We mould housings and small gear trains for appliance brands, and I want a product of our own to fill the presses: a small robot vacuum cleaner for people in flats with hard floors who won't pay for one that maps the room. Think 200,000 a year and a cheap product, so every motor, sensor and minute on the line counts. It can wander at random, but when it runs into a wall or a chair leg it has to find its own way out.

It must go under cupboards with a 70 mm gap and between chair legs 270 mm apart, brushes and all. It should sweep a strip at least 200 mm wide, reach the dirt along skirting boards, and take up dust, hair, fine sand and light crumbs up to 2 mm. It holds 30 g of dust and empties without tools. I'd like at least 0.15 m/s, 1.2 hours on a charge, and a recharge within 8 hours from the 5 V USB lead we already buy, which ends in a 3.5 x 1.35 mm barrel plug. Keep it under 450 g. Somebody will lean a hand on the front of the top, say 50 N, and that must neither break it nor work its switch.

Two limits on our side. Our moulds can have two slides at most. Final assembly is by hand, with screwdrivers and small presses, and there is no soldering on that line. The customer should be able to change the battery and worn brushes with a screwdriver.

## Design

**What the brief asks of the machine**

With 30 g of dust, a 390 g robot weighs 0.420 x 9.81 = 4.1 N. That is little grip, so nothing but the bristles may drag on the floor. The hand load of 50 N is twelve times the weight and sizes the load path at the front. The 70 mm gap limits the fan, and the cheap price limits the number of motors.

**Design decisions**

1. **One motor steers, drives and sweeps.** Two separately driven wheels would need a second gearmotor, bump switches and more control. Instead, both drive wheels sit fast on one axle in a turret that swivels freely about the vertical shaft driving it. While the robot rolls, the wheels' grip holds the heading. When it is blocked, they slip and the shaft's torque swings the turret until it finds a free way.

2. **The ratio follows from speed and slip.** The motor runs at 9,000 rpm under load. A worm on 24 teeth, then 12 on 30, then bevels of 20 on 14 give 24 x 2.5 x 0.7 = 42 to 1. The 16 mm wheels turn at 214 rpm: π x 0.016 x 214/60 = 0.18 m/s.
   - Near stall the motor gives 3 mN·m, so the axle gets up to 3 x 42 x 0.4 efficiency = 50 mN·m, or 6.3 N at the tread, less what the brushes take. With half the weight on these wheels, a grip of 0.8 holds 1.6 N, so they slip before the motor stalls.
   - Swinging the turret then takes 2.0 N x 0.8 x 11.8 mm = 19 mN·m. The vertical shaft gives 0.8 x 60 x 0.4 = 19 mN·m at the rated load, part of which goes to the brushes, and up to 3 x 60 x 0.4 = 72 mN·m near stall. The motor slows, but swings it unless the current limit stops it first.

3. **The turret bears close to its axis.** Its greased hub runs at a radius of 3.9 mm at most, while the wheels work at 11.8 mm. With a hub friction of 0.3, a floor grip of 0.3 x 3.9/11.8 = 0.10 overcomes it. The bevel gear's back keeps the turret from dropping out.

4. **Two side brushes share the drive motor.** The worm wheel's shaft carries a geared pulley that turns an equal idler the other way. Each drives a round belt to its brush at 375 x 8.4/13.4 = 235 rpm, and both brushes sweep inward ahead of the mouth. If hair jams one, its belt slips. The bristle circles span 242 mm and reach 6 mm past the skirt on each side. They leave 38 mm free in the middle, which the 61 mm mouth covers.

5. **Air lifts the dirt, without a roller.** A 25 mm roller would need its own drive and would raise the bin's floor by about 11 mm, costing nearly a third of its depth. Instead, the bin has a narrow chimney whose snout ends 3 mm above the floor. Its bore is 4.9 x 58.9 mm at the foot and 4.2 x 58.2 mm at the top. An estimated 1.1 L/s gives about 3.8 m/s, rising to 4.5. A 2 mm crumb of 300 kg/m³ falls at about 3.3 m/s, so it rises. A silicone scraper behind the mouth clears the floor by 0.8 mm, so that it takes none of the turret's pull.

6. **The fan lies flat.** Its spiral is at least 61 mm across. On edge, with 5 mm under the base, two skins and its own walls, it would stand 61 + 5 + 2.4 + 2 = 70.4 mm high, over the limit. With a vertical motor, the whole fan ends at z = 44.2 mm, under the bin's shallow tail. The disc and blades of the 56 mm impeller keep at least 0.8 mm of room to the casing. A soft ring seals bin to fan, and ribs on the lid hold the bin down on it.

7. **One 18650 pack sets the run time and the diameter.** At 3.5 W, 1.2 h needs 4.2 Wh. A 1,200 mAh pack would give 3.7 V x 1.2 Ah = 4.44 Wh, too little once the cell falls below 95 % of its capacity. The pack therefore has 1,500 mAh: 3.7 V x 1.5 Ah = 5.55 Wh. The pack lies beside the bin. The corner of its door comes to a radius of 109 mm, which leads to a 230 mm body.

8. **Thin walls keep the mass down.** The outer skin measures about 1,190 cm². At 2 mm instead of 1.2 mm it would add 1,190 x 0.08 x 1.05 = 100 g, for 490 g in all. The housings are therefore ABS with walls of 1 to 1.2 mm.

9. **A hand beside the button bypasses the switch.** Two legs under the deck stop 0.1 mm above the board, which rests there on ribs of the gearbox. The button can lift 0.4 mm in its clips, so a sinking deck does not pull it down. A palm on the button still works it, as it lies only 0.3 mm deep: it must be smaller and sit lower, by an amount to be tested. Below the gearbox the load passes through the turret to the axle. At 26 N a wheel, the axle's 2 mm end sees 26 x 2.7/0.785 = 89 MPa. A hand right over one wheel puts 51 N on it, or 175 MPa, which has to be set against the headed steel's yield.

10. **Every lead ends in a plug.** Motors, sockets and pack arrive with leads fitted. The charging plug has a wider pitch and fits no motor header. The controller stops both motors if they draw over 1.3 A for a second, or if the pack stays below 3.3 V for as long.

**How the pieces are made**

- Housings, lid, button, bin, fan casing and gearbox: injection-moulded ABS. The top shell uses two slides, for the exhaust grille and the charging port.
- Gears and pulleys: moulded acetal and PA6, paired so that unlike plastics mesh. The turret and its cover are acetal, the drive wheels PA6. Grooved pulleys and drive wheels take two slides each.
- Impeller and rear wheels: moulded PP. Tyres: moulded TPE.
- Three stepped shafts: cold-headed steel, knurled so that plastic gears press home against shoulders.
- Felt filter, silicone scraper and foam seal: die cut.
- Brush hubs: moulded ABS, then drilled and tufted with nylon.
- Bought: two 130 motors, cell pack, belts, rear pins, sockets, plugs, switch and 26 tapping screws. The board arrives soldered.

**Order of assembly**

1. Snap the rear wheels into the base; fit the scraper and its clamp.
2. Build the drive unit: main shaft through turret and case, main gear, axle, turret cover, motor, then the gearbox cover with its worm wheel and two pulleys already fitted. Screw it to the base with three screws.
3. Drop in the brush pulleys and stretch on the belts.
4. Fit the fan motor, plate, impeller, cover and seal.
5. Snap in both sockets, screw down the board, plug in and tape the leads.
6. Lower the shell, drive six screws from below and snap in the button.
7. Plug in the pack, close its door, screw on the brushes, then add bin and lid.

For service, the lid and bin lift out by hand. Each brush and the battery door has one screw.

**Check against the brief**

| Target | Verdict |
|---|---|
| 70 mm gap | Met: 59.3 mm over the nub |
| 270 mm between legs | Met: 242 mm over the bristles |
| 200 mm strip, skirting boards | Met in reach: 242 mm, 6 mm past each side |
| Dust, hair, fine sand, 2 mm crumbs | To be tested; the airflow is an estimate |
| 30 g of dust | Missed with fluff. About 55 mL lies below the chimney's lip, which holds 30 g only of gritty dust, 0.55 g/mL or denser, and that much covers over half of the filter. Fluff fills the roughly 105 mL bin sooner. The bin must grow into the free room at its left, and the lid with it; how far, and whether that room is enough for fluff, has to be worked out from the dust's density |
| Empties without tools | Met |
| 0.15 m/s | Met by calculation at the cell's nominal 3.7 V: 0.18 m/s. Not shown at the end of the run. At 3.0 V it would be 0.18 x 3.0/3.7 = 0.146 m/s at most, so the controller ends the run at 3.3 V. The load slows the motor by 3,000 rpm from its unloaded 12,000, which leaves 12,000 x 3.3/3.7 - 3,000 = 7,700 rpm there, or 0.18 x 7,700/9,000 = 0.154 m/s. Losing only 0.1 V in fuse, transistor, shunt and leads would make that 0.148 m/s. The loss and the motor's tolerance have to be worked out, then the ratio lowered or the run ended at a higher voltage, which costs run time |
| 1.2 h | Met by calculation: 5.55/3.5 = 1.59 h. That leaves 1 - 4.2/5.55 = 24 % of the capacity for the cell's ageing and for what stays in it at 3.3 V |
| 8 h recharge | 1.5/0.3 = 5 h, plus the final taper; to be tested |
| Charging plug | Met for the barrel: the socket is for 3.5 x 1.35 mm. The lead's grip has to be measured against the shell's 10 mm port |
| 450 g | Met as modelled: 390 g. The larger bin and the edge sensors may add 450 - 390 = 60 g; to be weighed |
| 50 N on the top | Missed for the switch. Strength to be tested. If the gearbox's outboard rib ended at the wall, it would see about 20 MPa with the load shared by both legs and 40 MPa on one leg alone, close to ABS's yield. It therefore runs on over the gearbox's roof: 7.8 mm high there, against 4.8 mm at the wall, it sees 40 x (4.8/7.8)² = 15 MPa on one leg |
| Frees itself | To be tested on several floors |
| Two slides, no soldering on the line | Met |
| Battery and brushes by screwdriver | Met |
| Cheap | Not costed: pieces, moulds and minutes on the line have to be priced at 200,000 a year |

One weak spot I do not accept: there is no cliff sensor, so it must be kept from stairs. Falling, it could hit or trip someone, so edge sensors must stop the drive whichever way the turret pulls, sideways too, and the robot then waits to be fetched; their number is to be tested, and they add cost.

Weak spots I accept:

- The lowest rigid point is 2.1 mm above the floor, which rules out rugs and most thresholds.
- Coarse sand and rice stay behind.

Weak spots that stay open:

- Steel shafts run in greased ABS bores, whose wear needs a life test. If they fail it, they must get bushes.
- A very grippy floor may load the motor enough to trip the current limit. The robot then stays stuck, which the brief rules out. The torque left at the limit has to be worked out against the tyres' grip, and the tyres, the ratio or the limit changed if it is too small.

The model that follows does not have the edge sensors, the smaller and lower button or the larger bin and lid yet. Please don't release it before they are in.

design.py (build123d, millimetres) builds the pieces and their assembly, and ends with product, the parts list, where each made piece names the folder of its shop programs. Its other words: bodies: what moves as one, the first standing still; joins: how the copies of a body hold; joints: a tree, each at 0 in the pose drawn; after: joints that move first; holds_by: the pair that keeps a setting, or hand, or load; flexible: thin and springy; stops: copies that meet at the end of a range; couples: gears, screws, belts and cables; rolls: how it runs on the floor; cables: drawn only; order: each copy with the way it comes from, and how far; show: about six seconds of the product at work; comes_out: pulls right out; along: threaded on before the wire is fixed; in_place: wound, tied or threaded where it sits; limbs: a latch, tab or flap that bends as part of its piece; yearly: how many are made in a year; spec: the ratings, loads, sizes and flows of such a product; turn: leaves its place by turning; drives: what moves each axis; tools: tool points with their payload. Part 1 of 3:

FILE: design.py
"""Mini robot vacuum, 230 mm: bump-and-go turret, two belt-driven side brushes, centrifugal fan. The nose points to -x; its right side is +y."""
import math

from build123d import *


# Mouldings
WALL, THIN, RIB = 1.2, 1.0, 0.9
DRAFT, FINE_DRAFT, SHUT_OFF = 0.7, 0.55, 3.5  # the last is for edges along which the mould's halves shut on each other
GATE_ROOM = 0.8  # between a gate's vestige, 0.5 high at most, and what moves past it
LEAD_IN, BLEND, RIB_BLEND = 0.3, WALL / 2, WALL / 4
ADD, CUT = Mode.ADD, Mode.SUBTRACT

# Tapping screws: diameter, length, head diameter, head height; and their holes
BIG_SCREW, LONG_SCREW, SMALL_SCREW = (2.6, 8, 4.9, 2.16), (2.6, 19, 4.9, 2.16), (2.2, 6.5, 4.2, 1.83)
BIG_PILOT, BIG_CLEAR, BIG_BOSS = 2.05, 2.9, 5.2
SMALL_PILOT, SMALL_CLEAR, SMALL_BOSS = 1.75, 2.5, 4.4

# Top shell
BODY_R, SKIRT_Z, TOP_Z = 115, 4.5, 57
DISC_R, RIM_R, GROOVE_Z = 99.5, 104, 53
SHOULDER_R, SHOULDER_Z, SHOULDER_ROUND, RIM_CROWN = 114.3, 54.6, 1.8, 0.5
SLOT_X, SLOT_W, SLOT_Z, SLOT_BACK = 4, 5.5, 15.5, 111.2
NUB_X, NUB_D, NUB_Z, NUB_DISH, NUB_RELIEF = -104, 14, 59.3, 0.4, 18.4
LID_FRONT, LID_HALF, LID_R, LID_CORNER, LID_GAP = -35, 67.3, 95.2, 10, 0.45
RECESS_Z, FINGER_HALF = 54, 14
RECESS_BLEND = 0.4  # it ends short of the lid's rim
BUTTON_X, BUTTON_L, BUTTON_W, BUTTON_CORNER, BUTTON_Z = -53, 20, 29, 7, 56.7
BUTTON_GAP, BUTTON_BEVEL, LAMP_X, LAMP_D = 0.3, 1.2, -47.3, 1.6
BUTTON_FOOT, BUTTON_LIFT, BUTTON_TRAVEL = 54, 0.4, 0.3  # the lift keeps the shell from holding the switch down
LEDGE_Z = BUTTON_FOOT - BUTTON_TRAVEL - 0.2
GATE_NOTCH_W, GATE_NOTCH_Z = 4, 55.2  # in the well's wall, facing the button's gate
CLIP_W, CLIP_Z, CLIP_PLAY, CLIP_GRIP = 3.6, 50.5, 0.15, 0.4  # the button's two clips
LEG_X, LEG_Y, LEG_L, LEG_W = -57.2, 15.2, 2.4, 1.6  # two legs from the deck to the board
CATCH_Y, CATCH_ANGLE, CATCH_W, CATCH_Z, CATCH_GRIP, CATCH_RAMP, CATCH_BEND = 34, 20, 7, 46.3, 0.65, 50, 5.5  # two in front, two on the back arc
CATCH_ROOT, CATCH_WAY = TOP_Z - WALL - 0.5, 8.4
LID_PLAY, LOCATOR_X, LOCATOR_Y, LOCATOR_ANGLE = 0.15, 20, 50, 35  # six ribs centre the lid in its recess
LID_RIM, LID_RIBS, LID_RIB_L = 1.1, (-20, 80), 60
POCKET_Z, SHELF_Z, SHELF_HOLE = 30, 46.2, 42
DISH_R, DISH_Y, DISH_Z = 16, 45, 55  # room for a fingertip on each side of the bin
SPRUE_X, SPRUE_HOLE = 34, 6  # the sprue is drilled out of the shelf
GRILLE_SLOTS, GRILLE_PITCH, GRILLE_W, GRILLE_H = 7, 4.2, 2.6, 10
CASE_R, CASE_ANGLES, CASE_Z = 102, (26, 90, 154, 206, 270, 334), 41

# Base
BASE_Z, BASE_R, BASE_RIM_Z, BASE_BEVEL = 5, 113.45, 11.5, 0.9
FLOOR_Z = BASE_Z + WALL
MOUTH_X, MOUTH_L, MOUTH_W, MOUTH_CORNER = -11, 11, 65, 4.2
MOUTH_Z, THROAT_Z, THROAT, MOUTH_FLARE = 9.3, 7, 1.8, 1.5  # the mouth narrows by THROAT all round, then flares to guide the bin's snout
PAD_X, PAD_Y, PAD_W, PAD_DEPTH = 28, 52, 24, 0.3  # seats for the hook pads of a mop cloth
SCRAPER_X, SCRAPER_W, SCRAPER_T, SCRAPER_EAR, SCRAPER_Z = -1, 66, 1, 2, 0.8
TRAY_BACK, TRAY_Z, CLAMP_SCREWS = 9.5, 12, [(4.2, y) for y in (-28, 0, 28)]
SCRAPER_SIDE = [(SCRAPER_W / 2, SCRAPER_Z), (SCRAPER_W / 2, FLOOR_Z), (SCRAPER_W / 2 + SCRAPER_EAR, FLOOR_Z), (SCRAPER_W / 2 + SCRAPER_EAR, TRAY_Z)]
SCRAPER_OUTLINE = [*SCRAPER_SIDE, *((-y, z) for y, z in SCRAPER_SIDE[::-1])]
REAR_X, REAR_Y, REAR_D, REAR_W, REAR_PIN = 65, 63, 22, 7, 22
ARCH_L, ARCH_W, ARCH_RIM, PIN_SLOT, PIN_GRIP = 26, 10.4, 0.8, 2.6, 0.28
LEAD_D, LANE, LANES, HARNESS_Y, TAPE_W, TAPE_T = 1.2, 1.4, 7, 53.5, 9, 0.25
GUIDES, GUIDE_W, GUIDE_Z = (-14, 14), 4.8, 13  # forks for the fan's two leads
GUIDE_Y = HARNESS_Y - (LANES - 2) * LANE / 2

# Cell bay, for a sleeved 18650 pack and its plug
CELL_D, CELL_L, CELL_X, CELL_Y, CELL_Z = 18.6, 67, 20, 83, 15.7
GUARD_T, GUARD_W, GUARD_Z, GUARD_H = 1.6, 8, 18, 6  # the pack's protection board, under the sleeve at its front end
BAY_X, BAY_L, BAY_W, BAY_Z, DOOR_LAP, DOOR_GAP = 14, 80, 19.4, 25.2, 1.4, 0.25
DOOR_SCREW_X, DOOR_EAR_D, DOOR_SEAT_Z, DOOR_TAB_W = 60, 7, 7, 8
PACK_PLUG_X, PACK_POLES, PACK_SOCKET_BACK = -22.3, 3, 4
SOCKET_X, SOCKET_Y, SOCKET_Z, SOCKET_W, SOCKET_L = -14, 111.7, 18, 6, 11  # for a 3.5 x 1.35 barrel plug
SOCKET_FLANGE, SOCKET_PORT, SOCKET_GRIP = 11, 10, 0.22  # the port takes the plug's grip

# Side brushes
BRUSH_X, BRUSH_Y, BRUSH_R, TUFTS = -51, 70, 51, 8
BRUSH_TURN = {-1: 224, 1: 137}
TUFT_D, TUFT_R, TUFT_Z, TUFT_DIP, TUFT_DEPTH, BRISTLE_D, TUFT_SPREAD = 2.2, 11.9, 5.2, 25, 4.5, 0.46, 4.6
STAPLE, TUFT_BOSS_W, TUFT_BOSS_R, TUFT_BOSS_Z = (2.7, 0.25, 1.2), 4.2, 8.3, 9.2
HUB_D, HUB_Z, HUB_SEAT_Z, STUB_Z, STUB_D, STUB_FLAT = 26, 2.4, 4.8, 6, 5, 2
WELL_D, WELL_Z, TOWER_Z, SPINDLE_D, KEEPER_D, KEEPER_GAP = 37, 14, 39.3, 5.7, 4.8, 0.4
BELT_D, BELT_Z, GROOVE_HALF = 1.2, 41.2, 0.8
SMALL_PULLEY, BIG_PULLEY = 8.4, 13.4  # pitch diameters

# Motors, with the sizes of an FA-130
MOTOR_D, MOTOR_FLAT, MOTOR_L, MOTOR_NOSE, MOTOR_TAIL, MOTOR_SHAFT, ROTOR_L = 20.1, 15.1, 25, (6.15, 1.7), (10, 2.3), 9.4, 38
TERMINAL_Y, TERMINAL_BACK, TERMINAL_H = 3, 22.5, 2.5
MOTOR_EDGE = 0.7  # the drawn can's front edge
SHAFT_D, RUN_D, PRESS_D = 2, 2.15, 1.96  # running bores are greased, and pressed ones sit on knurls
JOURNAL_D, AXLE_D, COLLAR_D, RUN_PLAY, THRUST_PLAY, SEAT_CHAMFER = 3, 2.5, 3.3, 0.12, 0.05, 0.15

# Turret and gearbox
MODULE, PRESSURE, TOOTH_PLAY = 0.5, 20, 0.06
WORM_TEETH, PINION_TEETH, MAIN_TEETH, BEVEL_TEETH, AXLE_TEETH, PULLEY_TEETH, SHIFT = 24, 12, 30, 20, 14, 24, 0.3
TURRET_X, TURRET_WELL, TURRET_D, TURRET_ROOF = -57, 34, 32.4, 17
BOX_L, BOX_W, BOX_CORNER, BOX_Z, BOX_SCREWS, BOX_SEAT_Z = 24.4, 18.2, 4.5, 2.2, [(8.3, 5), (-8.3, -5)], 6
WHEEL_D, WHEEL_RIM, WHEEL_W, WHEEL_FLANGE, AXLE_L, TREADS, TYRE_STRETCH = 16, 13, 5, 0.9, 26.6, 24, 0.6
AXLE_Z, WHEEL_Y = WHEEL_D / 2, BOX_W / 2 + 0.2
PIVOT_D, PIVOT_Z, THRUST_R, BAFFLE_R, BAFFLE_GAP = 6, 13.7, 3.9, 13.5, 0.5
CASE_FLOOR, SPLIT_Z, ROOF_Z, SEAT_Z = 20, 33, 36.6, 22.1
SHAFT_L, MAIN_SHAFT_Z, PULLEY_SHAFT_Z, PINION_FRONT, PINION_BACK, AXLE_END = 23, 10, 20.1, 3, 6.2, 4.2
MAIN_Z, MAIN_FACE, MAIN_TOP, PINION_FACE, WHEEL_TOP, PULLEY_Z, PULLEY_FACE = 22.5, 2.5, 27, 8, 35, 38.1, 2
BEVEL_BACK, MAIN_FOOT = PIVOT_Z - THRUST_PLAY, SEAT_Z + 0.15
# Each shaft's steps, as a diameter and the length at which it ends: every gear is pressed home against a shoulder
MAIN_STEPS = [(SHAFT_D, BEVEL_BACK - MAIN_SHAFT_Z), (JOURNAL_D, MAIN_FOOT - MAIN_SHAFT_Z), (SHAFT_D, SHAFT_L)]
PULLEY_STEPS = [(SHAFT_D, WHEEL_TOP - PULLEY_SHAFT_Z), (JOURNAL_D, PULLEY_Z - PULLEY_SHAFT_Z), (SHAFT_D, SHAFT_L)]
AXLE_STEPS = [(SHAFT_D, AXLE_END), (AXLE_D, AXLE_L / 2 - PINION_FRONT), (COLLAR_D, AXLE_L / 2 - PINION_FRONT + 1), (AXLE_D, AXLE_L - AXLE_END), (SHAFT_D, AXLE_L)]
MAIN_KNURLS, PULLEY_KNURLS, AXLE_KNURLS = [(0.4, 3.2), (12.8, 16.5)], [(9, 14.4), (18.5, 22)], [(0.4, 3.7), (6.2, 9.8), (22.9, 26.2)]
WORM_D, WORM_L, WORM_START = 5, 10.5, 2.4
PULLEY_Y = MODULE * PULLEY_TEETH / 2
PULLEY_X = TURRET_X + math.sqrt((MODULE * (PINION_TEETH + MAIN_TEETH) / 2) ** 2 - PULLEY_Y**2)
MOTOR_X, MOTOR_Y = TURRET_X, PULLEY_Y + (MODULE * WORM_TEETH + WORM_D) / 2
GEARBOX_FEET, FOOT_T = [(-35.5, -8), (-76, -13), (-50.5, 30)], 1.8
GEARBOX_SCREWS = [(-71.6, -3), (-45.5, 23.6)]
IDLER_TOP = BELT_Z + 1.8

# Board
BOARD_FRONT, BOARD_BACK, BOARD_LEFT, BOARD_RIGHT, BOARD_Z, BOARD_T = -67, -44, -25, 35, 45.6, 1.2
BOARD_SCREWS, BOARD_HOLE, BOARD_CORNER = [(-62.5, -15.2), (-61, 29.7)], 2.4, 1
BOARD_TOP = BOARD_Z + BOARD_T
SWITCH_W, SWITCH_BODY, SWITCH_H = 6, 3.5, 5
PLUG_X = -60.5
PH, EH = (2, 0.75, 2.4), (2.5, 1, 2.3)  # JST series: pitch, hole, height of the leads. The 5 V lead is an EH, so it fits no motor's header
PLUG_Z, EH_W, EH_H = PH[2], 7.5, 4.2
PLUGS = {"drive": (21.5, 2, PH), "fan": (14, 2, PH), "cell": (4.5, PACK_POLES, PH), "charge": (-4.4, 2, EH)}  # y, poles, series

# Fan
FAN_X, FAN_BOSS_D, FAN_BOSS_Z, FAN_POST_Z, FAN_Z, FAN_ROOF = 66, 40, 3.5, 22, 32, 42.8
ROTOR_RELIEF_D, ROTOR_RELIEF_Z = 4, FAN_Z + MOTOR_SHAFT - ROTOR_L - 0.4
IMPELLER_D, IMPELLER_Z, BLADE_Z, BLADES, EYE_D = 56, 34, 42, 14, 32
IMPELLER_T = 1.6  # a stiff disc keeps the spinning blades from bowing its rim onto the fan plate
TONGUE_R, TONGUE_ANGLE, SPIRAL_STEP, OUTLET_ANGLE, OUTLET_R = 30.5, 5, 4, 35, 112.7
INLET_Z, SEAL_D, SEAL_T, GUARD_SPOKES = 44.2, 38, 3, 8
FAN_SCREWS = [(r * math.cos(math.radians(a)), r * math.sin(math.radians(a))) for r, a in ((36.4, 55), (38.9, 135), (40.4, 225), (42.4, 280))]

# Dust bin
BIN_FRONT, BIN_STEP, BIN_BACK, BIN_HALF, BIN_CORNERS, BIN_GAP = -25, 25, 88, 41, (10, 22), 0.5
BIN_Z, BIN_TAIL_Z, BIN_TOP, CHIMNEY_Z = 15.6, SHELF_Z, 54.2, 38
SNOUT_Z, SNOUT_IN, GRIP_L, GRIP_OUT, GRIP_T, COVER_LIP = 3, THROAT + 0.25, 18, 2, 1.6, 2.5
LATCH_X, LATCH_W, LATCH_Z, LATCH_OUT, LATCH_GRIP, LATCH_RAMP, LATCH_BEND = 19, 7, 45.4, 0.8, 0.6, 35, 5  # the cover's two latches
LATCH_T, LATCH_EAR = WALL, 4.5  # a broad ear on each side of its window stiffens a latch's root
FILTER_X, FILTER_T, FILTER_SQUEEZE, FRAME_T, RAIL_W, RAIL_T = 16.8, 1, 0.2, 1.2, 2.2, 1.6
FILTER_Z, FILTER_HALF, FRAME_RIM, FRAME_PANES = BIN_Z + WALL, 39.2, 2.8, 3
FILTER_H = BIN_TOP - COVER_LIP - FILTER_Z - 0.05


def polar(r, angle):
    return r * math.cos(math.radians(angle)), r * math.sin(math.radians(angle))


def lean(height, angle=DRAFT):
    return height * math.tan(math.radians(angle))


def pad(x0, x1, y0, y1, corner=0):
    """A rectangular outline."""
    with BuildSketch() as outline:
        with Locations(((x0 + x1) / 2, (y0 + y1) / 2)):
            RectangleRounded(x1 - x0, y1 - y0, corner) if corner else Rectangle(x1 - x0, y1 - y0)
    return outline.sketch


def oblong(length, width, corner=0):
    return pad(-length / 2, length / 2, -width / 2, width / 2, corner)


def figure(*points):
    with BuildSketch() as outline:
        Polygon(*points, align=None)
    return outline.sketch


def link(a, b, width):
    """A round-ended strap from a to b."""
    with BuildSketch() as outline:
        with Locations(((a[0] + b[0]) / 2, (a[1] + b[1]) / 2)):
            SlotCenterToCenter(math.dist(a, b), width, rotation=math.degrees(math.atan2(b[1] - a[1], b[0] - a[0])))
    return outline.sketch


def prism(outline, z0, z1, angle=DRAFT, mode=ADD, blend=0):
    """The outline at z0, extruded to z1 with draft: it narrows on the way, or widens if the angle is negative. Its far edges may be blended."""
    with BuildPart() as feature:
        extrude(Pos(0, 0, z0) * outline, z1 - z0, dir=(0, 0, 1))
        if angle:
            draft([f for f in feature.faces() if abs(f.normal_at().Z) < 0.5], Plane((0, 0, z0), z_dir=(0, 0, z1 - z0)), angle)
        if blend:
            fillet(feature.edges().group_by(Axis.Z)[-1 if z1 > z0 else 0], blend)
    add(feature.part, mode=mode)


def post(d, z0, z1, angle=DRAFT, mode=ADD):
    """A round boss or core, d across at z0, with draft toward z1."""
    turned((0, z0), (d / 2, z0), (d / 2 - lean(abs(z1 - z0), angle), z1), (0, z1), mode=mode)


def turned(*points, mode=ADD):
    """A section of (radius, z) points, revolved about z."""
    with BuildPart() as feature:
        revolve(Plane.XZ * figure(*points), Axis.Z)
    add(feature.part, mode=mode)


def hole(d, z0, z1, lead_in=LEAD_IN):
    """A cored hole from its chamfered mouth at z0 to z1."""
    mouth = [(d / 2 + lead_in, z0), (d / 2, z0 + math.copysign(lead_in, z1 - z0))] if lead_in else [(d / 2, z0)]
    turned((0, z0), *mouth, (d / 2, z1), (0, z1), mode=CUT)


def pilot(d, z0, z1):
    """A tapping screw's pilot hole, with a lead-in and a drafted core pin."""
    way = math.copysign(LEAD_IN, z1 - z0)
    turned((0, z0), (d / 2 + LEAD_IN, z0), (d / 2, z0 + way), (d / 2 - lean(abs(z1 - z0), FINE_DRAFT), z1), (0, z1), mode=CUT)


def across(section, width, mode=ADD):
    """A section of (x, z) points, extruded evenly to both sides along y."""
    with BuildPart() as feature:
        extrude(Plane.XZ * figure(*section), width / 2, both=True)
    add(feature.part, mode=mode)


def vault(length, width, z0, z1, radius, axis, blend, mode=ADD):
    """A drafted box whose two top edges along the axis are rounded, and whose end walls are blended into the arch."""
    with BuildPart() as feature:
        prism(oblong(length, width), z0, z1)
        fillet(feature.edges().group_by(Axis.Z)[-1].filter_by(axis), radius)
        ends = feature.faces().sort_by(axis)
        fillet([edge for end in (ends[0], ends[-1]) for edge in end.edges() if edge.center().Z > z0 + 1], blend)
    add(feature.part, mode=mode)


def rod(d, length, axis, mode=CUT):
    """A level cylinder along "x" or "y", centred on the present location."""
    Cylinder(d / 2, length, rotation=(0, 90, 0) if axis == "x" else (90, 0, 0), mode=mode)


def hook_section(root, edge, grip, ramp, lead, thickness=THIN):
    """A spring leg that hangs from z = root with its face on x = 0. Its barb reaches under an edge (x, z); the holding face falls by the ramp angle, and a lead-in follows."""
    x, z = edge
    tip = z - lean(grip, ramp)
    foot = tip - 0.25 - lead
    return [(-thickness, root), (0, root), (0.08, z + lean(x - 0.08, ramp)), (x + grip, tip), (x + grip, tip - 0.25), (0.15, foot), (0.1 - thickness, foot)]


def hook(section, width):
    """A hook of that section; its sides close in from the root, in line with the steel that forms its barb."""
    with BuildPart(mode=Mode.PRIVATE) as feature:
        across(section, width + 1)
        prism(oblong(6, width), section[0][1], section[-1][1] - 1, SHUT_OFF, Mode.INTERSECT)
    return feature.part


def slit_rim(width, foot, root, angle=0):
    """Frees that width of a rim along y, so that a hook under it bends from the plate; the slits open by the angle."""
    for side in (1, -1):
        prism(pad(-2, 1, *sorted((side * width / 2, side * (width / 2 + 1)))), root, foot, -angle, CUT)


def edges_at(z):
    return edges().filter_by(Plane.XY).filter_by_position(Axis.Z, z - 0.01, z + 0.01)


def blend_feet(z, radius=BLEND, where=lambda at: True):
    """Rounds the inside corners in which walls, ribs and bosses meet a level face at height z."""
    fillet([edge for edge in edges_at(z) if where(edge @ 0.5) and edge.is_interior], radius)


def flank(teeth, shift=0.0, play=TOOTH_PLAY):
    """An involute flank from root to tip, as (radius, half the tooth's angle)."""
    pitch, pressure = MODULE * teeth / 2, math.radians(PRESSURE)
    base, root, tip = pitch * math.cos(pressure), pitch + MODULE * (shift - 1.25), pitch + MODULE * (shift + 1)
    involute = lambda a: math.tan(a) - a
    half = (MODULE * (math.pi / 2 + 2 * shift * math.tan(pressure)) - play) / (2 * pitch) + involute(pressure)
    return [(r, math.degrees(half - involute(math.acos(min(base / r, 1))))) for r in (root + (tip - root) * k / 5 for k in range(6))]


def toothed(teeth, side):
    """A gear's outline from one flank, with a tooth on +x."""
    with BuildSketch() as outline:
        with BuildLine():
            for k in range(teeth):
                at = 360 * k / teeth
                rising, falling = [polar(r, at - a) for r, a in side], [polar(r, at + a) for r, a in side[::-1]]
                Spline(*rising)
                Line(rising[-1], falling[0])
                Spline(*falling)
                Line(falling[-1], polar(side[0][0], at + 360 / teeth - side[0][1]))
        make_face()
    return outline.sketch


def bevel_teeth(teeth, mate, front, back):
    """Straight bevel teeth about z with their apex at the origin, between two heights."""
    cone = math.atan2(teeth, mate)
    pitch, height = MODULE * teeth / 2 / math.cos(cone), MODULE * mate / 2
    side = [(r * math.cos(cone) / (height - (r - pitch) * math.sin(cone)), a / math.cos(cone)) for r, a in flank(teeth / math.cos(cone))]
    with BuildPart() as feature:
        loft([Pos(0, 0, z) * toothed(teeth, [(r * z, a) for r, a in side]) for z in (front, back)], ruled=True)
        Cylinder(MODULE * (teeth / 2 + math.cos(cone)), 4 * back, mode=Mode.INTERSECT)
    add(feature.part)


def lid_outline(grow=0.0):
    with BuildSketch() as outline:
        Circle(LID_R + grow)
        add(pad(LID_FRONT - grow, BODY_R, -LID_HALF - grow, LID_HALF + grow), mode=Mode.INTERSECT)
        fillet([v for v in outline.vertices() if abs(v.Y) > 1], LID_CORNER + grow)
    return outline.sketch


def button_outline(grow=0.0):
    return Pos(BUTTON_X, 0) * oblong(BUTTON_L + 2 * grow, BUTTON_W + 2 * grow, BUTTON_CORNER + grow)


def bin_outline(grow=0.0, deep=False):
    """The bin's plan at its rim: all of it, or its deep front part."""
    with BuildSketch() as outline:
        add(pad(BIN_FRONT - grow, (BIN_STEP if deep else BIN_BACK) + grow, -BIN_HALF - grow, BIN_HALF + grow))
        fillet(outline.vertices().group_by(Axis.X)[0], BIN_CORNERS[0] + grow)
        if not deep:
            fillet(outline.vertices().group_by(Axis.X)[-1], BIN_CORNERS[1] + grow)
    return outline.sketch


def bin_form(grow, tail, floor, step_blend, edge_blend, mode=ADD, closed=True):
    """The stepped shape of the bin and of its pocket, from the rim down to the tail and the floor; the step's corner and the edges under the rim are rounded."""
    with BuildPart() as form:
        prism(bin_outline(grow), BIN_TOP, tail)
        prism(bin_outline(grow, deep=True), BIN_TOP, floor)
        fillet(edges_at(tail).filter_by(Axis.Y).sort_by(Axis.X)[0], step_blend)
        fillet([edges_at(tail).sort_by(Axis.X)[-1], *(edges_at(floor) if closed else [])], edge_blend)
    add(form.part, mode=mode)


def latch_room(side, grow=0.0):
    """The plan of the pocket's recess for one of the cover's latches; it opens into the finger dish."""
    return pad(-grow, LATCH_X + LATCH_W / 2 + 1 + grow, *sorted((side * (BIN_HALF - 2), side * (BIN_HALF + LATCH_OUT + 2.4 + grow))))


def filter_outline(height):
    """It widens upward with the bin's draft."""
    top = FILTER_HALF + lean(height, FINE_DRAFT)
    return [(-FILTER_HALF, 0), (FILTER_HALF, 0), (top, height), (-top, height)]


def mouth_outline(grow=0.0):
    return Pos(MOUTH_X, 0) * oblong(MOUTH_L + 2 * grow, MOUTH_W + 2 * grow, MOUTH_CORNER + grow)


def door_outline(grow=0.0):
    return Pos(BAY_X, CELL_Y) * oblong(BAY_L + 2 * (DOOR_LAP + grow), BAY_W + 2 * (DOOR_LAP + grow), 1.5 + grow)


def door_ear(grow=0.0):
    return link((BAY_X + BAY_L / 2 + 2, CELL_Y), (DOOR_SCREW_X, CELL_Y), DOOR_EAR_D + 2 * grow)


def gearbox_outline(grow=0.0):
    """The gear chamber and the motor bay beside it, at the split."""
    front, back, left, right = TURRET_X - 11 - grow, PULLEY_X + 9 + grow, -11.5 - grow, MOTOR_Y + 5.5 + grow
    tail, nose = MOTOR_X - MOTOR_L - WALL - 0.15 - grow, MOTOR_X + WALL + grow
    near, far = MOTOR_Y - MOTOR_D / 2 - WALL - 0.2 - grow, MOTOR_Y + MOTOR_D / 2 + WALL + 0.2 + grow
    with BuildSketch() as outline:
        Polygon((front, left), (back, left), (back, right), (nose, right), (nose, far), (tail, far), (tail, near), (front, near), align=None)
        fillet([v for v in outline.vertices() if v.Y < 0 or v.X > PULLEY_X], 4.5 + grow)
    return outline.sketch


def motor_outline(grow=0.0):
    with BuildSketch() as outline:
        Circle(MOTOR_D / 2 + grow)
        Rectangle(2 * MOTOR_D, MOTOR_FLAT + 2 * grow, mode=Mode.INTERSECT)
    return outline.sketch


def volute_outline(grow=0.0, reach=OUTLET_R):
    """A two-centre spiral about the fan's axis with its outlet duct, which ends at the skirt."""
    first, second = Vector(polar(-SPIRAL_STEP / 2, TONGUE_ANGLE)), Vector(polar(SPIRAL_STEP / 2, TONGUE_ANGLE))
    small, large = TONGUE_R + SPIRAL_STEP / 2 + grow, TONGUE_R + 1.5 * SPIRAL_STEP + grow
    along, aside = Vector(polar(1, OUTLET_ANGLE)), Vector(polar(1, OUTLET_ANGLE + 90))
    side = (Vector(polar(TONGUE_R, TONGUE_ANGLE)) - first).dot(aside) + grow
    tongue, end = first + aside * side + along * math.sqrt(small**2 - side**2), second - aside * large
    with BuildSketch() as outline:
        with BuildLine():
            ThreePointArc(tongue, first + polar(small, 90), first - polar(small, TONGUE_ANGLE))
            ThreePointArc(first - polar(small, TONGUE_ANGLE), second + polar(large, 250), end)
            Polyline(end, end + along * 70, tongue + along * 50, tongue)
        make_face()
        with Locations((-FAN_X, 0)):
            Circle(reach, mode=Mode.INTERSECT)
    return outline.sketch


def vane(inner, outer, sweep, bow, thickness):
    """A curved blade that runs from one radius to another and trails by the sweep angle."""
    with BuildSketch() as outline:
        with BuildLine(mode=Mode.PRIVATE) as middle:
            RadiusArc((inner, 0), polar(outer, -sweep), bow)
        SlotArc(middle.edge(), thickness)
    return outline.sketch


def stub_outline(grow=0.0):
    with BuildSketch() as outline:
        Circle(STUB_D / 2 + grow)
        add(pad(STUB_FLAT + grow, STUB_D, -STUB_D, STUB_D), mode=CUT)
    return outline.sketch


def grooved_rim(pitch_d, z0, z1):
    """A pulley with a round-bottomed groove for the belt."""
    r, flange, half = pitch_d / 2, pitch_d / 2 + 1, BELT_D / 2 + 0.05
    with BuildPart() as feature:
        with BuildSketch(Plane.XZ):
            with BuildLine():
                Polyline((r, BELT_Z - half), (flange, BELT_Z - GROOVE_HALF), (flange, z0), (0, z0), (0, z1), (flange, z1), (flange, BELT_Z + GROOVE_HALF), (r, BELT_Z + half))
                ThreePointArc((r, BELT_Z + half), (r - BELT_D / 2, BELT_Z), (r, BELT_Z - half))
            make_face()
        revolve(axis=Axis.Z)
    add(feature.part)


def wall_ports(reach=BODY_R + 5):
    """The exhaust grille at the tail and the charging port on the right, as solids to cut with."""
    with BuildPart() as grille:
        with BuildSketch(Plane.YZ.offset(SLOT_BACK)):
            with Locations((0, (FAN_Z + WALL + FAN_ROOF) / 2)), GridLocations(GRILLE_PITCH, 0, GRILLE_SLOTS, 1):
                SlotOverall(GRILLE_H, GRILLE_W, rotation=90)
        extrude(amount=reach - SLOT_BACK)
    with BuildPart() as port:
        with Locations((SOCKET_X, (SLOT_BACK + reach) / 2, SOCKET_Z)):
            rod(SOCKET_PORT, reach - SLOT_BACK, "y", ADD)
    return grille.part, port.part


CASE_SCREWS = [polar(CASE_R, a) for a in CASE_ANGLES]
CATCHES = [*((LID_FRONT, y, 180) for y in (CATCH_Y, -CATCH_Y)), *((*polar(LID_R, a), a) for a in (CATCH_ANGLE, -CATCH_ANGLE))]  # x, y, the way each faces
CATCH_PLACES = [Location((x, y, 0), (0, 0, a)) for x, y, a in CATCHES]
BOTH_SIDES = [Rot(0, 0, 0), Rot(0, 0, 180)]
SIDES = (-1, 1)  # left, right
LOCATORS = [Location((x, side * y, 0), (0, 0, side * a)) for side in SIDES
            for x, y, a in ((LID_FRONT, LOCATOR_Y, 180), (LOCATOR_X, LID_HALF, 90), (*polar(LID_R, LOCATOR_ANGLE), LOCATOR_ANGLE))]
CLIP_PLACES = [Location((BUTTON_X, side * BUTTON_W / 2, 0), (0, 0, side * 90)) for side in SIDES]
LATCH_PLACES = [Location((LATCH_X, side * (BIN_HALF + LATCH_OUT + 0.1), 0), (0, 0, -side * 90)) for side in SIDES]
DISHES = [Location((0, side * DISH_Y, DISH_Z), (90, 0, 0)) for side in SIDES]
LEGS = [(LEG_X, side * LEG_Y) for side in SIDES]
BRUSH_PLACES = [(BRUSH_X, side * BRUSH_Y) for side in SIDES]


def shell_room():
    """The space under the top shell, less what hangs into it."""
    with BuildPart() as room:
        with BuildSketch(Plane.XZ) as section:
            with BuildLine():
                start, end = (RIM_R + WALL, TOP_Z - WALL - 0.1), (SHOULDER_R - WALL, SHOULDER_Z - 0.9)
                Polyline(end, (BODY_R - WALL, SKIRT_Z), (BODY_R - WALL, 0), (0, 0), (0, TOP_Z - WALL), (DISC_R - WALL, TOP_Z - WALL),
                         (DISC_R - WALL + 0.1, GROOVE_Z - WALL), (RIM_R + WALL - 0.1, GROOVE_Z - WALL), start)
                SagittaArc(start, end, RIM_CROWN * 0.6)
            make_face()
            fillet([v for v in section.vertices() if v.X > 1 and v.Y > GROOVE_Z], BLEND)
            fillet([v for v in section.vertices() if abs(v.Y - GROOVE_Z + WALL) < 0.01], BLEND + WALL)
        revolve(axis=Axis.Z)
        # backs of the lid recess, the bin pocket and the button's well; keepers that hold the brush spindles down when a brush is off
        prism(lid_outline(LID_GAP + WALL), TOP_Z, RECESS_Z - WALL, mode=CUT, blend=RECESS_BLEND + WALL)
        fillet(room.edges(Select.NEW), BLEND)
        bin_form(BIN_GAP + THIN, SHELF_Z - WALL, POCKET_Z, BLEND, BLEND + THIN, CUT, closed=False)
        fillet(room.edges(Select.NEW), BLEND)
        prism(button_outline(BUTTON_GAP + WALL), TOP_Z, LEDGE_Z - THIN, mode=CUT)
        fillet(room.edges(Select.NEW), BLEND)
        with Locations(BRUSH_PLACES):
            post(KEEPER_D, IDLER_TOP + KEEPER_GAP, TOP_Z, -FINE_DRAFT, CUT)
            fillet(room.edges(Select.NEW), BLEND)
            post(KEEPER_D - 2 * RIB + 0.2, IDLER_TOP + KEEPER_GAP, TOP_Z - WALL, FINE_DRAFT)
        # backs of the nub's relief, the rim slots and the finger recess
        with BuildPart(mode=CUT):
            with Locations((NUB_X, 0)):
                post(NUB_RELIEF + 2 * WALL, GROOVE_Z - WALL, TOP_Z, -DRAFT)
            Cylinder(DISC_R + 1, 3 * TOP_Z, mode=Mode.INTERSECT)
        with Locations((NUB_X, 0)):
            post(NUB_D - 2 * WALL, GROOVE_Z - WALL - 1, NUB_Z - NUB_DISH - WALL, 2)
        half = SLOT_W / 2 + WALL
        for side in (1, -1):
            prism(pad(SLOT_X - half - WALL, SLOT_X + half + WALL, *sorted((side * CASE_R, side * BODY_R))), GROOVE_Z - WALL, TOP_Z, -DRAFT, CUT)
            prism(pad(SLOT_X - half, SLOT_X + half, *sorted((side * (SLOT_BACK - WALL), side * 2 * BODY_R)), BLEND + WALL), SLOT_Z - WALL, TOP_Z, -FINE_DRAFT, CUT)
            fillet(room.edges(Select.NEW).sort_by(SortBy.LENGTH)[-2:], BLEND)
        prism(pad(LID_R - 5 - WALL, DISC_R, -FINGER_HALF - WALL, FINGER_HALF + WALL), GROOVE_Z - WALL, TOP_Z, -DRAFT, CUT)
        # backs of the finger dishes and the latches' rooms, and the walls that the lid's catches grip
        with Locations(DISHES):
            Sphere(DISH_R + WALL, mode=CUT)
        fillet(room.edges(Select.NEW), RIB_BLEND)
        for side in SIDES:
            prism(latch_room(side, THIN), BIN_TOP, LATCH_Z - 3 - THIN, mode=CUT)
        with Locations(CATCH_PLACES):
            prism(pad(-LID_GAP, LID_GAP + WALL + 0.4, -CATCH_WAY / 2, CATCH_WAY / 2), TOP_Z - WALL, CATCH_Z, SHUT_OFF, CUT)
        # a wall for each of the button's clips, and two legs that lead a load on the deck past the switch
        for x, y in LEGS:
            prism(pad(x - LEG_L / 2 - 0.1, BUTTON_X + CLIP_W / 2 + 0.8, y - LEG_W / 2 - 0.1, y + LEG_W / 2 + 0.1), TOP_Z, CLIP_Z, mode=CUT)
            prism(Pos(x, y) * oblong(LEG_L, LEG_W), CLIP_Z, BOARD_TOP + 0.1, mode=CUT)
        # screw bosses, and the rib and pad that hold the socket's flange down and in
        with Locations(CASE_SCREWS):
            post(BIG_BOSS, CASE_Z, GROOVE_Z, -DRAFT, CUT)
        fillet(room.edges(Select.NEW), BLEND)
        half = SOCKET_FLANGE / 2
        prism(pad(SOCKET_X - RIB / 2, SOCKET_X + RIB / 2, SOCKET_Y - 2, BODY_R), SOCKET_Z + half + 0.25, TOP_Z, -FINE_DRAFT, CUT)
        prism(pad(SOCKET_X - half - 0.5, SOCKET_X + half + 0.5, SOCKET_Y + 0.25, BODY_R), BASE_RIM_Z + 0.4, TOP_Z, -FINE_DRAFT, CUT)
    return room.part


def clip_windows():
    """Ways for the button's clips through the ledge; their outer faces close in toward the edges that the clips catch."""
    top = BUTTON_GAP - lean(TOP_Z - LEDGE_Z, FINE_DRAFT)
    with BuildPart() as windows:
        with Locations(CLIP_PLACES):
            across([(-2, LEDGE_Z), (top, LEDGE_Z), (CLIP_PLAY, CLIP_Z), (-1.9, CLIP_Z)], CLIP_W + 0.8)
    return windows.solids()


def catch_windows():
    """Ways for the lid's catches through the recess's floor; three sides lean, and the fourth is the wall that a catch grips."""
    with BuildPart() as windows:
        with Locations(CATCH_PLACES):
            prism(pad(-2.3, 2, -CATCH_WAY / 2, CATCH_WAY / 2), TOP_Z - WALL, CATCH_Z, SHUT_OFF)
        prism(lid_outline(LID_GAP), TOP_Z, CATCH_Z, mode=Mode.INTERSECT)
    return windows.solids()


def gate_notch():
    """Room for the vestige of the button's gate, up through the ledge and the well's wall."""
    with BuildPart() as notch:
        prism(Pos(BUTTON_X - BUTTON_L / 2, 0) * oblong(GATE_NOTCH_W, GATE_NOTCH_W), LEDGE_Z - THIN, GATE_NOTCH_Z, SHUT_OFF)
    return notch.part


def make_top_shell(degated=True):
    with BuildPart() as shell:
        with BuildSketch(Plane.XZ) as section:
            with BuildLine():
                Polyline((SHOULDER_R, SHOULDER_Z), (BODY_R, SKIRT_Z), (0, SKIRT_Z), (0, TOP_Z), (DISC_R, TOP_Z), (DISC_R + 0.1, GROOVE_Z), (RIM_R - 0.1, GROOVE_Z), (RIM_R, TOP_Z))
                SagittaArc((RIM_R, TOP_Z), (SHOULDER_R, SHOULDER_Z), RIM_CROWN)
            make_face()
            fillet([v for v in section.vertices() if abs(v.X - SHOULDER_R) < 0.01], SHOULDER_ROUND)
            fillet([v for v in section.vertices() if v.X > 1 and abs(v.Y - TOP_Z) < 0.01], 0.4)
            fillet([v for v in section.vertices() if abs(v.Y - GROOVE_Z) < 0.01], BLEND)
        revolve(axis=Axis.Z)
        # the nub, with the groove curling round it
        with BuildPart(mode=CUT):
            with Locations((NUB_X, 0)):
                post(NUB_RELIEF, GROOVE_Z, NUB_Z, -DRAFT)
            Cylinder(DISC_R + 1, 3 * TOP_Z, mode=Mode.INTERSECT)
        with BuildSketch(Plane.XZ.shift_origin((NUB_X, 0, 0))) as nub:
            with BuildLine():
                Polyline((0, NUB_Z - NUB_DISH), (0, GROOVE_Z - 0.5), (NUB_D / 2 + 0.1, GROOVE_Z - 0.5), (NUB_D / 2, NUB_Z))
                TangentArc((0, NUB_Z - NUB_DISH), (NUB_D / 2, NUB_Z), tangent=(1, 0))
            make_face()
            fillet(nub.vertices().sort_by(Axis.Y)[-1], 0.7)
        revolve(axis=Axis((NUB_X, 0, 0), (0, 0, 1)))
        add(shell_room(), mode=CUT)
        # rim slots
        for side in (1, -1):
            prism(pad(SLOT_X - SLOT_W / 2, SLOT_X + SLOT_W / 2, *sorted((side * SLOT_BACK, side * 2 * BODY_R)), BLEND), SLOT_Z, NUB_Z, -FINE_DRAFT, CUT)
            half = SLOT_W / 2 + lean(GROOVE_Z - SLOT_Z, FINE_DRAFT)
            prism(pad(SLOT_X - half, SLOT_X + half, *sorted((side * CASE_R, side * BODY_R))), GROOVE_Z, NUB_Z, -FINE_DRAFT, CUT)
        # lid recess, with the finger recess behind it
        prism(lid_outline(LID_GAP), TOP_Z, RECESS_Z, mode=CUT, blend=RECESS_BLEND)
        prism(pad(LID_R - 5, DISC_R + 1, -FINGER_HALF, FINGER_HALF), GROOVE_Z, NUB_Z, -DRAFT, CUT)
        with Locations(LOCATORS):
            across([(LID_PLAY, RECESS_Z), (2 * LID_GAP, RECESS_Z), (2 * LID_GAP, TOP_Z - 1), (LID_GAP, TOP_Z - 1), (LID_PLAY + 0.02, TOP_Z - 1.8)], WALL)
        # bin pocket, shelf and fan opening
        bin_form(BIN_GAP, SHELF_Z, POCKET_Z - 1, BLEND + THIN, BLEND, CUT, closed=False)
        with Locations(DISHES):
            Sphere(DISH_R, mode=CUT)
        for side in SIDES:
            prism(latch_room(side), BIN_TOP, LATCH_Z - 3, mode=CUT)
        with Locations((FAN_X, 0)):
            hole(SHELF_HOLE, SHELF_Z, SHELF_Z - 2 * WALL)
        if degated:
            with Locations((SPRUE_X, 0)):
                hole(SPRUE_HOLE, SHELF_Z, SHELF_Z - 2 * WALL, 0)
        add(catch_windows(), mode=CUT)
        # bevelled button opening, the ledge that stops the button, and windows for its clips and its gate
        prism(button_outline(BUTTON_GAP), TOP_Z, LEDGE_Z, FINE_DRAFT, CUT)
        prism(button_outline(-THIN), LEDGE_Z, LEDGE_Z - THIN, 0, CUT)
        for window in (*clip_windows(), gate_notch()):
            add(window, mode=CUT)
        prism(button_outline(BUTTON_GAP + BUTTON_BEVEL), TOP_Z, TOP_Z - 0.8, 58, CUT)
        with Locations(CASE_SCREWS):
            pilot(BIG_PILOT, CASE_Z, GROOVE_Z - WALL)
        add(wall_ports(), mode=CUT)
    return shell.part


def make_lid():
    with BuildPart() as lid:
        prism(lid_outline(), RECESS_Z, TOP_Z, 0)
        fillet(lid.edges().group_by(Axis.Z)[-1], 0.3)
        prism(lid_outline(-LID_RIM), RECESS_Z, TOP_Z - WALL, 2, CUT, BLEND)
        # two ribs that hold the bin down on its seal, a notch for a fingernail, and four spring catches
        with Locations([(x, 0) for x in LID_RIBS]):
            prism(oblong(THIN, LID_RIB_L), TOP_Z - WALL, BIN_TOP + THIN, 2)
        prism(pad(LID_R - 4, LID_R + 1, -FINGER_HALF + 2, FINGER_HALF - 2), RECESS_Z, TOP_Z - WALL, 2, CUT)
        with Locations(CATCH_PLACES):
            slit_rim(CATCH_W, RECESS_Z, TOP_Z - WALL, SHUT_OFF)
        section = hook_section(RECESS_Z, (LID_GAP - lean(TOP_Z - CATCH_Z), CATCH_Z), CATCH_GRIP, CATCH_RAMP, 1.2, LID_RIM)
        for k, place in enumerate(CATCH_PLACES):
            with BuildPart(mode=Mode.PRIVATE) as catch:
                if k < 2:
                    across(section, CATCH_W)
                else:
                    with Locations((-LID_R, 0)):
                        turned(*[(LID_R + x, z) for x, z in section])
                prism(oblong(6, CATCH_W), TOP_Z - WALL, CATCH_Z - 3, SHUT_OFF, Mode.INTERSECT)
            add(place * catch.part)
    return lid.part


def make_button():
    with BuildPart() as button:
        prism(button_outline(), BUTTON_FOOT, BUTTON_Z, 0)
        fillet(button.edges().group_by(Axis.Z)[-1], 0.4)
        # two clips that keep it in the shell, and the stem on the switch
        prism(button_outline(-THIN), BUTTON_FOOT, BUTTON_Z - WALL, 4, CUT, BLEND)
        clip = hook(hook_section(BUTTON_FOOT, (CLIP_PLAY, CLIP_Z - BUTTON_LIFT), CLIP_GRIP, 0, 0.9), CLIP_W)
        with Locations(CLIP_PLACES):
            slit_rim(CLIP_W, BUTTON_FOOT, BUTTON_Z - WALL)
            add(clip)
        with Locations((BUTTON_X, 0)):
            post(3.6, BOARD_TOP + SWITCH_H, BUTTON_Z - WALL, -DRAFT)
            hole(1.6, BOARD_TOP + SWITCH_H, BUTTON_Z - WALL, 0)
        with Locations((LAMP_X, 0)):
            hole(LAMP_D, BUTTON_Z, BUTTON_FOOT, 0)
    return button.part


def make_tuft():
    """Filaments are folded round a brass staple, which bites into the hub; they fan out along +x and down, and the floor bends them level."""
    root = Plane((TUFT_R, 0, TUFT_Z), x_dir=(0, 1, 0), z_dir=(math.cos(math.radians(TUFT_DIP)), 0, -math.sin(math.radians(TUFT_DIP))))
    with BuildSketch() as bristle:
        RegularPolygon(BRISTLE_D / 2, 5)
    with BuildPart() as tuft:
        with BuildSketch(root.offset(0.1 - TUFT_DEPTH)):
            Circle(TUFT_D / 2 + 0.02)
        extrude(amount=TUFT_DEPTH + 0.6)
        with Locations(root.offset(STAPLE[2] - TUFT_DEPTH).location):
            Box(*STAPLE)
        for k, (u, v) in enumerate([*(polar(0.29, 10 + 120 * k) for k in range(3)), *(polar(0.8, 30 + 40 * k) for k in range(9))]):
            spread, length = u * TUFT_SPREAD / 0.8, BRUSH_R - 0.8 * (k % 3)
            stations = [root.from_local_coords((u, v, 0.3)), (18, 0.2 * spread + 0.6 * u, 2.6 + v), (26, 0.45 * spread, 1.5 + v), (length, spread, 1.1 + v)]
            loft([Plane(at, x_dir=(0, 1, 0), z_dir=root.z_dir) * bristle.sketch for at in stations], ruled=True)
    return tuft.part


def wheel_arch():
    """A rear wheel's housing with the clips and end stops for its pin, and the room that is cut from it."""
    axle, clip = REAR_D / 2, ARCH_W / 2 + WALL + 1.1
    with BuildPart() as solid:
        vault(ARCH_L + 2 * WALL, ARCH_W + 2 * WALL, BASE_Z, REAR_D + 1.3 + WALL, 11.5 + WALL, Axis.Y, BLEND + WALL)
        prism(oblong(ARCH_L + 4 * WALL, ARCH_W + 4 * WALL), BASE_Z, FLOOR_Z, 0)
        blend_feet(FLOOR_Z)
        for length, width in ((ARCH_L, ARCH_W), (PIN_SLOT, REAR_PIN + 0.2)):
            prism(oblong(length + 2 * WALL, width + 2 * WALL, 1), BASE_Z, BASE_Z - ARCH_RIM, 10)
        with BuildPart(mode=Mode.PRIVATE) as finger:
            foot, nose, shoulder = PIN_SLOT / 2, SHAFT_D / 2 - PIN_GRIP, axle - 0.72
            across([(foot, FLOOR_Z), (foot + RIB, FLOOR_Z), (1.7, axle + 0.5), (1.1, axle + 0.5), (1.05, shoulder), (nose, shoulder), (nose, shoulder - 0.3),
                    (foot - lean(shoulder - 1.5 - FLOOR_Z, SHUT_OFF), shoulder - 1.5)], 2.6)
            prism(oblong(6, 2.6), FLOOR_Z, axle + 1, mode=Mode.INTERSECT)
        with Locations((0, clip + 1.3), (0, -clip - 1.3)), Locations(BOTH_SIDES):
            add(finger.part)
        with Locations(BOTH_SIDES):
            prism(pad(-2.2, 2.2, REAR_PIN / 2 + 0.1, REAR_PIN / 2 + 0.1 + WALL), FLOOR_Z, axle + 1)
    with BuildPart() as room:
        vault(ARCH_L, ARCH_W, BASE_Z - ARCH_RIM, REAR_D + 1.3, 11.5, Axis.Y, BLEND)
        prism(oblong(PIN_SLOT, REAR_PIN + 0.2), BASE_Z - ARCH_RIM, FLOOR_Z, 0)
        prism(oblong(PIN_SLOT, 2 * clip - 0.6), FLOOR_Z, axle, SHUT_OFF)
        with Locations((0, 0, axle)):
            rod(SHAFT_D + 0.015, 2 * clip - 1.2, "y", ADD)
    return solid.part, room.part

def make_base():
    """The chassis: every mechanism stands on it."""
    rear_wheels = [(REAR_X, REAR_Y), (REAR_X, -REAR_Y)]
    fan_screws = [(FAN_X + x, y) for x, y in FAN_SCREWS]
    bay_front, tray_front, tray_half = BAY_X - BAY_L / 2, SCRAPER_X - SCRAPER_T / 2 - 0.1, SCRAPER_W / 2 + SCRAPER_EAR + 0.3
    arch, arch_room = wheel_arch()
    with BuildPart() as base:
        turned((0, BASE_Z), (BASE_R - BASE_BEVEL, BASE_Z), (BASE_R, BASE_Z + BASE_BEVEL), (BASE_R - 0.1, BASE_RIM_Z - 0.4), (BASE_R - 0.4, BASE_RIM_Z),
               (BASE_R - WALL, BASE_RIM_Z), (BASE_R - WALL - 0.1, FLOOR_Z + 0.5), (BASE_R - WALL - 0.6, FLOOR_Z), (0, FLOOR_Z))
        # fan motor seat in a shallow boss, with room for the shaft's rear end, and four posts for the fan
        with Locations((FAN_X, 0)):
            r, seat = FAN_BOSS_D / 2, FAN_Z - MOTOR_L
            turned((0, FAN_BOSS_Z), (r - 1.5, FAN_BOSS_Z), (r, BASE_Z), (0, BASE_Z))
            turned((0, FAN_BOSS_Z + WALL), (r - 2, FAN_BOSS_Z + WALL), (r - 0.5, FLOOR_Z), (0, FLOOR_Z), mode=CUT)
            post(MOTOR_TAIL[0] + 0.2 + 2 * WALL, FAN_BOSS_Z + WALL, seat, 0)
            hole(MOTOR_TAIL[0] + 0.2, seat, seat - MOTOR_TAIL[1] - 0.2)
            post(ROTOR_RELIEF_D + 4 * WALL, FAN_BOSS_Z, ROTOR_RELIEF_Z - RIB, 45)
            hole(ROTOR_RELIEF_D, seat, ROTOR_RELIEF_Z, 0)
        for z in (FAN_BOSS_Z, FAN_BOSS_Z + WALL, BASE_Z):
            blend_feet(z)
        with Locations(fan_screws):
            post(BIG_BOSS, FAN_POST_Z, FLOOR_Z, -DRAFT)
            pilot(BIG_PILOT, FAN_POST_Z, FLOOR_Z)
        # brush wells with their spindle towers
        with Locations(BRUSH_PLACES):
            r = WELL_D / 2
            turned((0, FLOOR_Z), (r + WALL + 0.4, FLOOR_Z), (r + WALL - 0.2, WELL_Z + WALL - 0.6), (r + WALL - 0.8, WELL_Z + WALL), (0, WELL_Z + WALL))
            post(SPINDLE_D + 0.3 + 2 * THIN, TOWER_Z, WELL_Z + WALL, -FINE_DRAFT)
            turned((0, BASE_Z), (r + 0.9, BASE_Z), (r + 0.3, BASE_Z + 0.6), (r - 0.2, WELL_Z), (0, WELL_Z), mode=CUT)
            post(SPINDLE_D + 0.3, TOWER_Z, WELL_Z - 1, FINE_DRAFT, CUT)
        for z in (WELL_Z, WELL_Z + WALL):
            blend_feet(z)
        # turret well and the gearbox's posts
        with Locations((TURRET_X, 0)):
            post(TURRET_WELL + 2 * WALL, CASE_FLOOR, FLOOR_Z, -DRAFT)
            post(TURRET_WELL, CASE_FLOOR, BASE_Z, -DRAFT, CUT)
        with Locations(GEARBOX_FEET):
            post(BIG_BOSS, CASE_FLOOR, FLOOR_Z, -DRAFT)
            pilot(BIG_PILOT, CASE_FLOOR, FLOOR_Z)
        # wire forks
        with Locations([(x, GUIDE_Y + side * GUIDE_W / 2) for x in GUIDES for side in (1, -1)]):
            post(2, GUIDE_Z, FLOOR_Z, -DRAFT)
        # six towers for the case screws
        with Locations(CASE_SCREWS):
            post(BIG_BOSS + 0.3 + 2 * THIN + 0.2, CASE_Z + 1, FLOOR_Z, -FINE_DRAFT)
            post(BIG_BOSS + 0.3, CASE_Z - WALL, BASE_Z, -FINE_DRAFT, CUT)
            hole(BIG_BOSS + 0.3, CASE_Z + 1, CASE_Z)
            hole(BIG_CLEAR, CASE_Z, CASE_Z - WALL, 0)
        blend_feet(CASE_Z - WALL, RIB_BLEND)
        # suction mouth and scraper tray; all that stands on the floor so far is blended into it
        prism(mouth_outline(MOUTH_FLARE - THROAT + 0.6), FLOOR_Z, MOUTH_Z)
        prism(mouth_outline(-THROAT), BASE_Z, MOUTH_Z, 0, CUT)
        prism(mouth_outline(-THROAT), BASE_Z + THROAT, BASE_Z, -45, CUT)
        prism(mouth_outline(MOUTH_FLARE - THROAT), MOUTH_Z, THROAT_Z, 35, CUT)
        prism(pad(tray_front - WALL, TRAY_BACK, -tray_half - WALL, tray_half + WALL, 1.5), FLOOR_Z, TRAY_Z)
        blend_feet(FLOOR_Z)
        prism(pad(tray_front, TRAY_BACK - WALL, -tray_half, tray_half), FLOOR_Z, TRAY_Z, -DRAFT, CUT)
        prism(Pos(SCRAPER_X, 0) * oblong(SCRAPER_T + 0.2, SCRAPER_W + 0.4), BASE_Z, FLOOR_Z, 0, CUT)
        with Locations(CLAMP_SCREWS):
            post(SMALL_BOSS, TRAY_Z, FLOOR_Z, -DRAFT)
            pilot(SMALL_PILOT, TRAY_Z, FLOOR_Z - 0.1)
        blend_feet(FLOOR_Z, where=lambda at: SCRAPER_X + SCRAPER_T < at.X < TRAY_BACK and abs(at.Y) < SCRAPER_W / 2)  # the blade's ears seat in the other corners
        with Locations([(PAD_X, side * PAD_Y) for side in SIDES]):
            prism(oblong(PAD_W, PAD_W, 1), BASE_Z, BASE_Z + PAD_DEPTH, 0, CUT)
        # ribs from the front towers toward the well
        for x, y in CASE_SCREWS[2:4]:
            way = (Vector(x - TURRET_X, y)).normalized()
            inner, outer = Vector(TURRET_X, 0) + way * (TURRET_WELL / 2 + WALL), Vector(x, y) - way * 3.6
            prism(link((inner.X, inner.Y), (outer.X, outer.Y), RIB), BASE_RIM_Z, FLOOR_Z, -DRAFT)
        blend_feet(FLOOR_Z, RIB_BLEND, lambda at: at.X < TURRET_X)
        # rear wheel housings
        with Locations(rear_wheels):
            add(arch)
            add(arch_room, mode=CUT)
        # cell bay with its door recess, two end stops for the pack, and a window for the pack's socket
        prism(door_outline(DOOR_GAP + WALL), FLOOR_Z, FLOOR_Z + WALL, 0)
        with Locations((BAY_X, CELL_Y)):
            vault(BAY_L + 2 * WALL, BAY_W + 2 * WALL, FLOOR_Z, BAY_Z + WALL, 5 + WALL, Axis.X, BLEND + WALL)
        blend_feet(FLOOR_Z + WALL)
        prism(door_ear(DOOR_GAP + WALL), FLOOR_Z, DOOR_SEAT_Z + 2 * WALL)
        with Locations((DOOR_SCREW_X, CELL_Y)):
            post(SMALL_BOSS, DOOR_SEAT_Z + SMALL_SCREW[1] + 1.7, DOOR_SEAT_Z + WALL, -DRAFT)
        with Locations((BAY_X, CELL_Y)):
            with BuildPart(mode=Mode.PRIVATE) as bay:
                vault(BAY_L, BAY_W, FLOOR_Z, BAY_Z, 5, Axis.X, BLEND)
                stop = CELL_X - CELL_L / 2 - BAY_X - 0.4
                for side in SIDES:
                    prism(pad(stop - RIB, stop, *sorted((side * (GUARD_W / 2 + 2), side * BAY_W))), CELL_Z - 5, BAY_Z + 1, -FINE_DRAFT, CUT)
            add(bay.part, mode=CUT)
        prism(Pos(PACK_PLUG_X, CELL_Y) * oblong(2 * PLUG_Z + 0.2, 2 * PACK_POLES + 2.1), BAY_Z - 0.5, BAY_Z + WALL, 0, CUT)
        prism(door_outline(DOOR_GAP), BASE_Z, FLOOR_Z, 0, CUT)
        prism(door_ear(DOOR_GAP), BASE_Z, DOOR_SEAT_Z + WALL, mode=CUT)
        prism(pad(bay_front - 5, bay_front + 0.5, CELL_Y - DOOR_TAB_W / 2 - 0.3, CELL_Y + DOOR_TAB_W / 2 + 0.3), FLOOR_Z, FLOOR_Z + 2, 0, CUT)
        with Locations((DOOR_SCREW_X, CELL_Y)):
            pilot(SMALL_PILOT, DOOR_SEAT_Z + WALL, DOOR_SEAT_Z + SMALL_SCREW[1] + 0.6)
        # cradle for the charging socket: a seat, a back wall against the plug's push, and two snap fingers
        half, back, front, seat = SOCKET_W / 2, SOCKET_Y - SOCKET_L - 0.1, SOCKET_Y - 2.5, SOCKET_Z - SOCKET_W / 2
        prism(pad(SOCKET_X - half - WALL, SOCKET_X + half + WALL, back - WALL, front), seat, FLOOR_Z, -DRAFT)
        blend_feet(FLOOR_Z, where=lambda at: at.Y > back - 2 * WALL)
        prism(pad(SOCKET_X - half, SOCKET_X + half, back, front - WALL), seat, FLOOR_Z, mode=CUT)
        prism(pad(SOCKET_X - half - WALL, SOCKET_X + half + WALL, back - WALL, back), seat, SOCKET_Z + 2)
        prism(pad(SOCKET_X - half - 0.5, SOCKET_X + half + 0.5, back + 1.5, back + 1.5 + RIB), seat, FLOOR_Z, -DRAFT)
        top = SOCKET_Z + half + 0.05
        with BuildPart(mode=Mode.PRIVATE) as finger:
            across([(half, seat), (half + WALL, seat), (half + THIN, top + 1.3), (half + 0.3, top + 1.3), (half - SOCKET_GRIP, top + 0.3), (half - SOCKET_GRIP, top), (half + 0.02, top)], 4)
            prism(oblong(4 * half, 4), seat, top + 2, mode=Mode.INTERSECT)
        with Locations((SOCKET_X, front - 2)), Locations(BOTH_SIDES):
            add(finger.part)
    return base.part


def make_battery_door():
    """Hooks over the base's floor at the front and takes one screw at the back."""
    front = BAY_X - BAY_L / 2 - DOOR_LAP
    with BuildPart() as door:
        prism(door_outline(), BASE_Z, FLOOR_Z, 0)
        prism(door_ear(), BASE_Z, FLOOR_Z, 0)
        with Locations((DOOR_SCREW_X, CELL_Y)):
            post(DOOR_EAR_D - 0.2, FLOOR_Z, DOOR_SEAT_Z + WALL, 2)
            hole(SMALL_SCREW[2] + 0.4, BASE_Z, DOOR_SEAT_Z, 0)
            hole(SMALL_CLEAR, DOOR_SEAT_Z, DOOR_SEAT_Z + WALL, 0)
        with Locations((front, CELL_Y)):
            across([(0, FLOOR_Z), (1.2, FLOOR_Z), (1.2, FLOOR_Z + 1.1), (-2.2, FLOOR_Z + 1.1), (-2.2, FLOOR_Z + 0.4), (-1.6, FLOOR_Z + 0.05), (0, FLOOR_Z + 0.05)], DOOR_TAB_W)
        with Locations((CELL_X, CELL_Y), (CELL_X - 22, CELL_Y), (CELL_X + 22, CELL_Y)):
            prism(oblong(RIB, 10), FLOOR_Z, CELL_Z - CELL_D / 2, 0)
        with Locations((CELL_X, CELL_Y + 8), (CELL_X, CELL_Y - 8)):
            prism(oblong(CELL_L - 10, WALL), FLOOR_Z, FLOOR_Z + 3.3)
        blend_feet(FLOOR_Z, where=lambda at: abs(at.X - CELL_X) < CELL_L / 2 - 2 and abs(at.Y - CELL_Y) > 7)
        prism(Pos(front + 3, CELL_Y) * oblong(1.6, DOOR_TAB_W, 0.6), BASE_Z, BASE_Z + PAD_DEPTH, 0, CUT)
    return door.part


def make_scraper():
    """A soft blade behind the mouth, drawn flat; its ears rest on the base's floor."""
    with BuildPart() as scraper:
        prism(figure(*SCRAPER_OUTLINE), 0, SCRAPER_T, 0)
    return scraper.part


def make_scraper_clamp():
    """Holds the blade down and backs it."""
    front, half = SCRAPER_X - SCRAPER_T / 2 - WALL, SCRAPER_W / 2 + SCRAPER_EAR
    with BuildPart() as clamp:
        prism(pad(front, TRAY_BACK, -half - WALL, half + WALL, 1.5), TRAY_Z, TRAY_Z + WALL, 0)
        prism(pad(SCRAPER_X + SCRAPER_T / 2, SCRAPER_X + SCRAPER_T / 2 + WALL, -half, half), TRAY_Z, FLOOR_Z + 1.5, 1.5)
        blend_feet(TRAY_Z, where=lambda at: at.X > SCRAPER_X + WALL + SCRAPER_T / 4)  # the front corner is the blade's seat
        with Locations(CLAMP_SCREWS):
            hole(SMALL_CLEAR, TRAY_Z + WALL, TRAY_Z, 0)
    return clamp.part
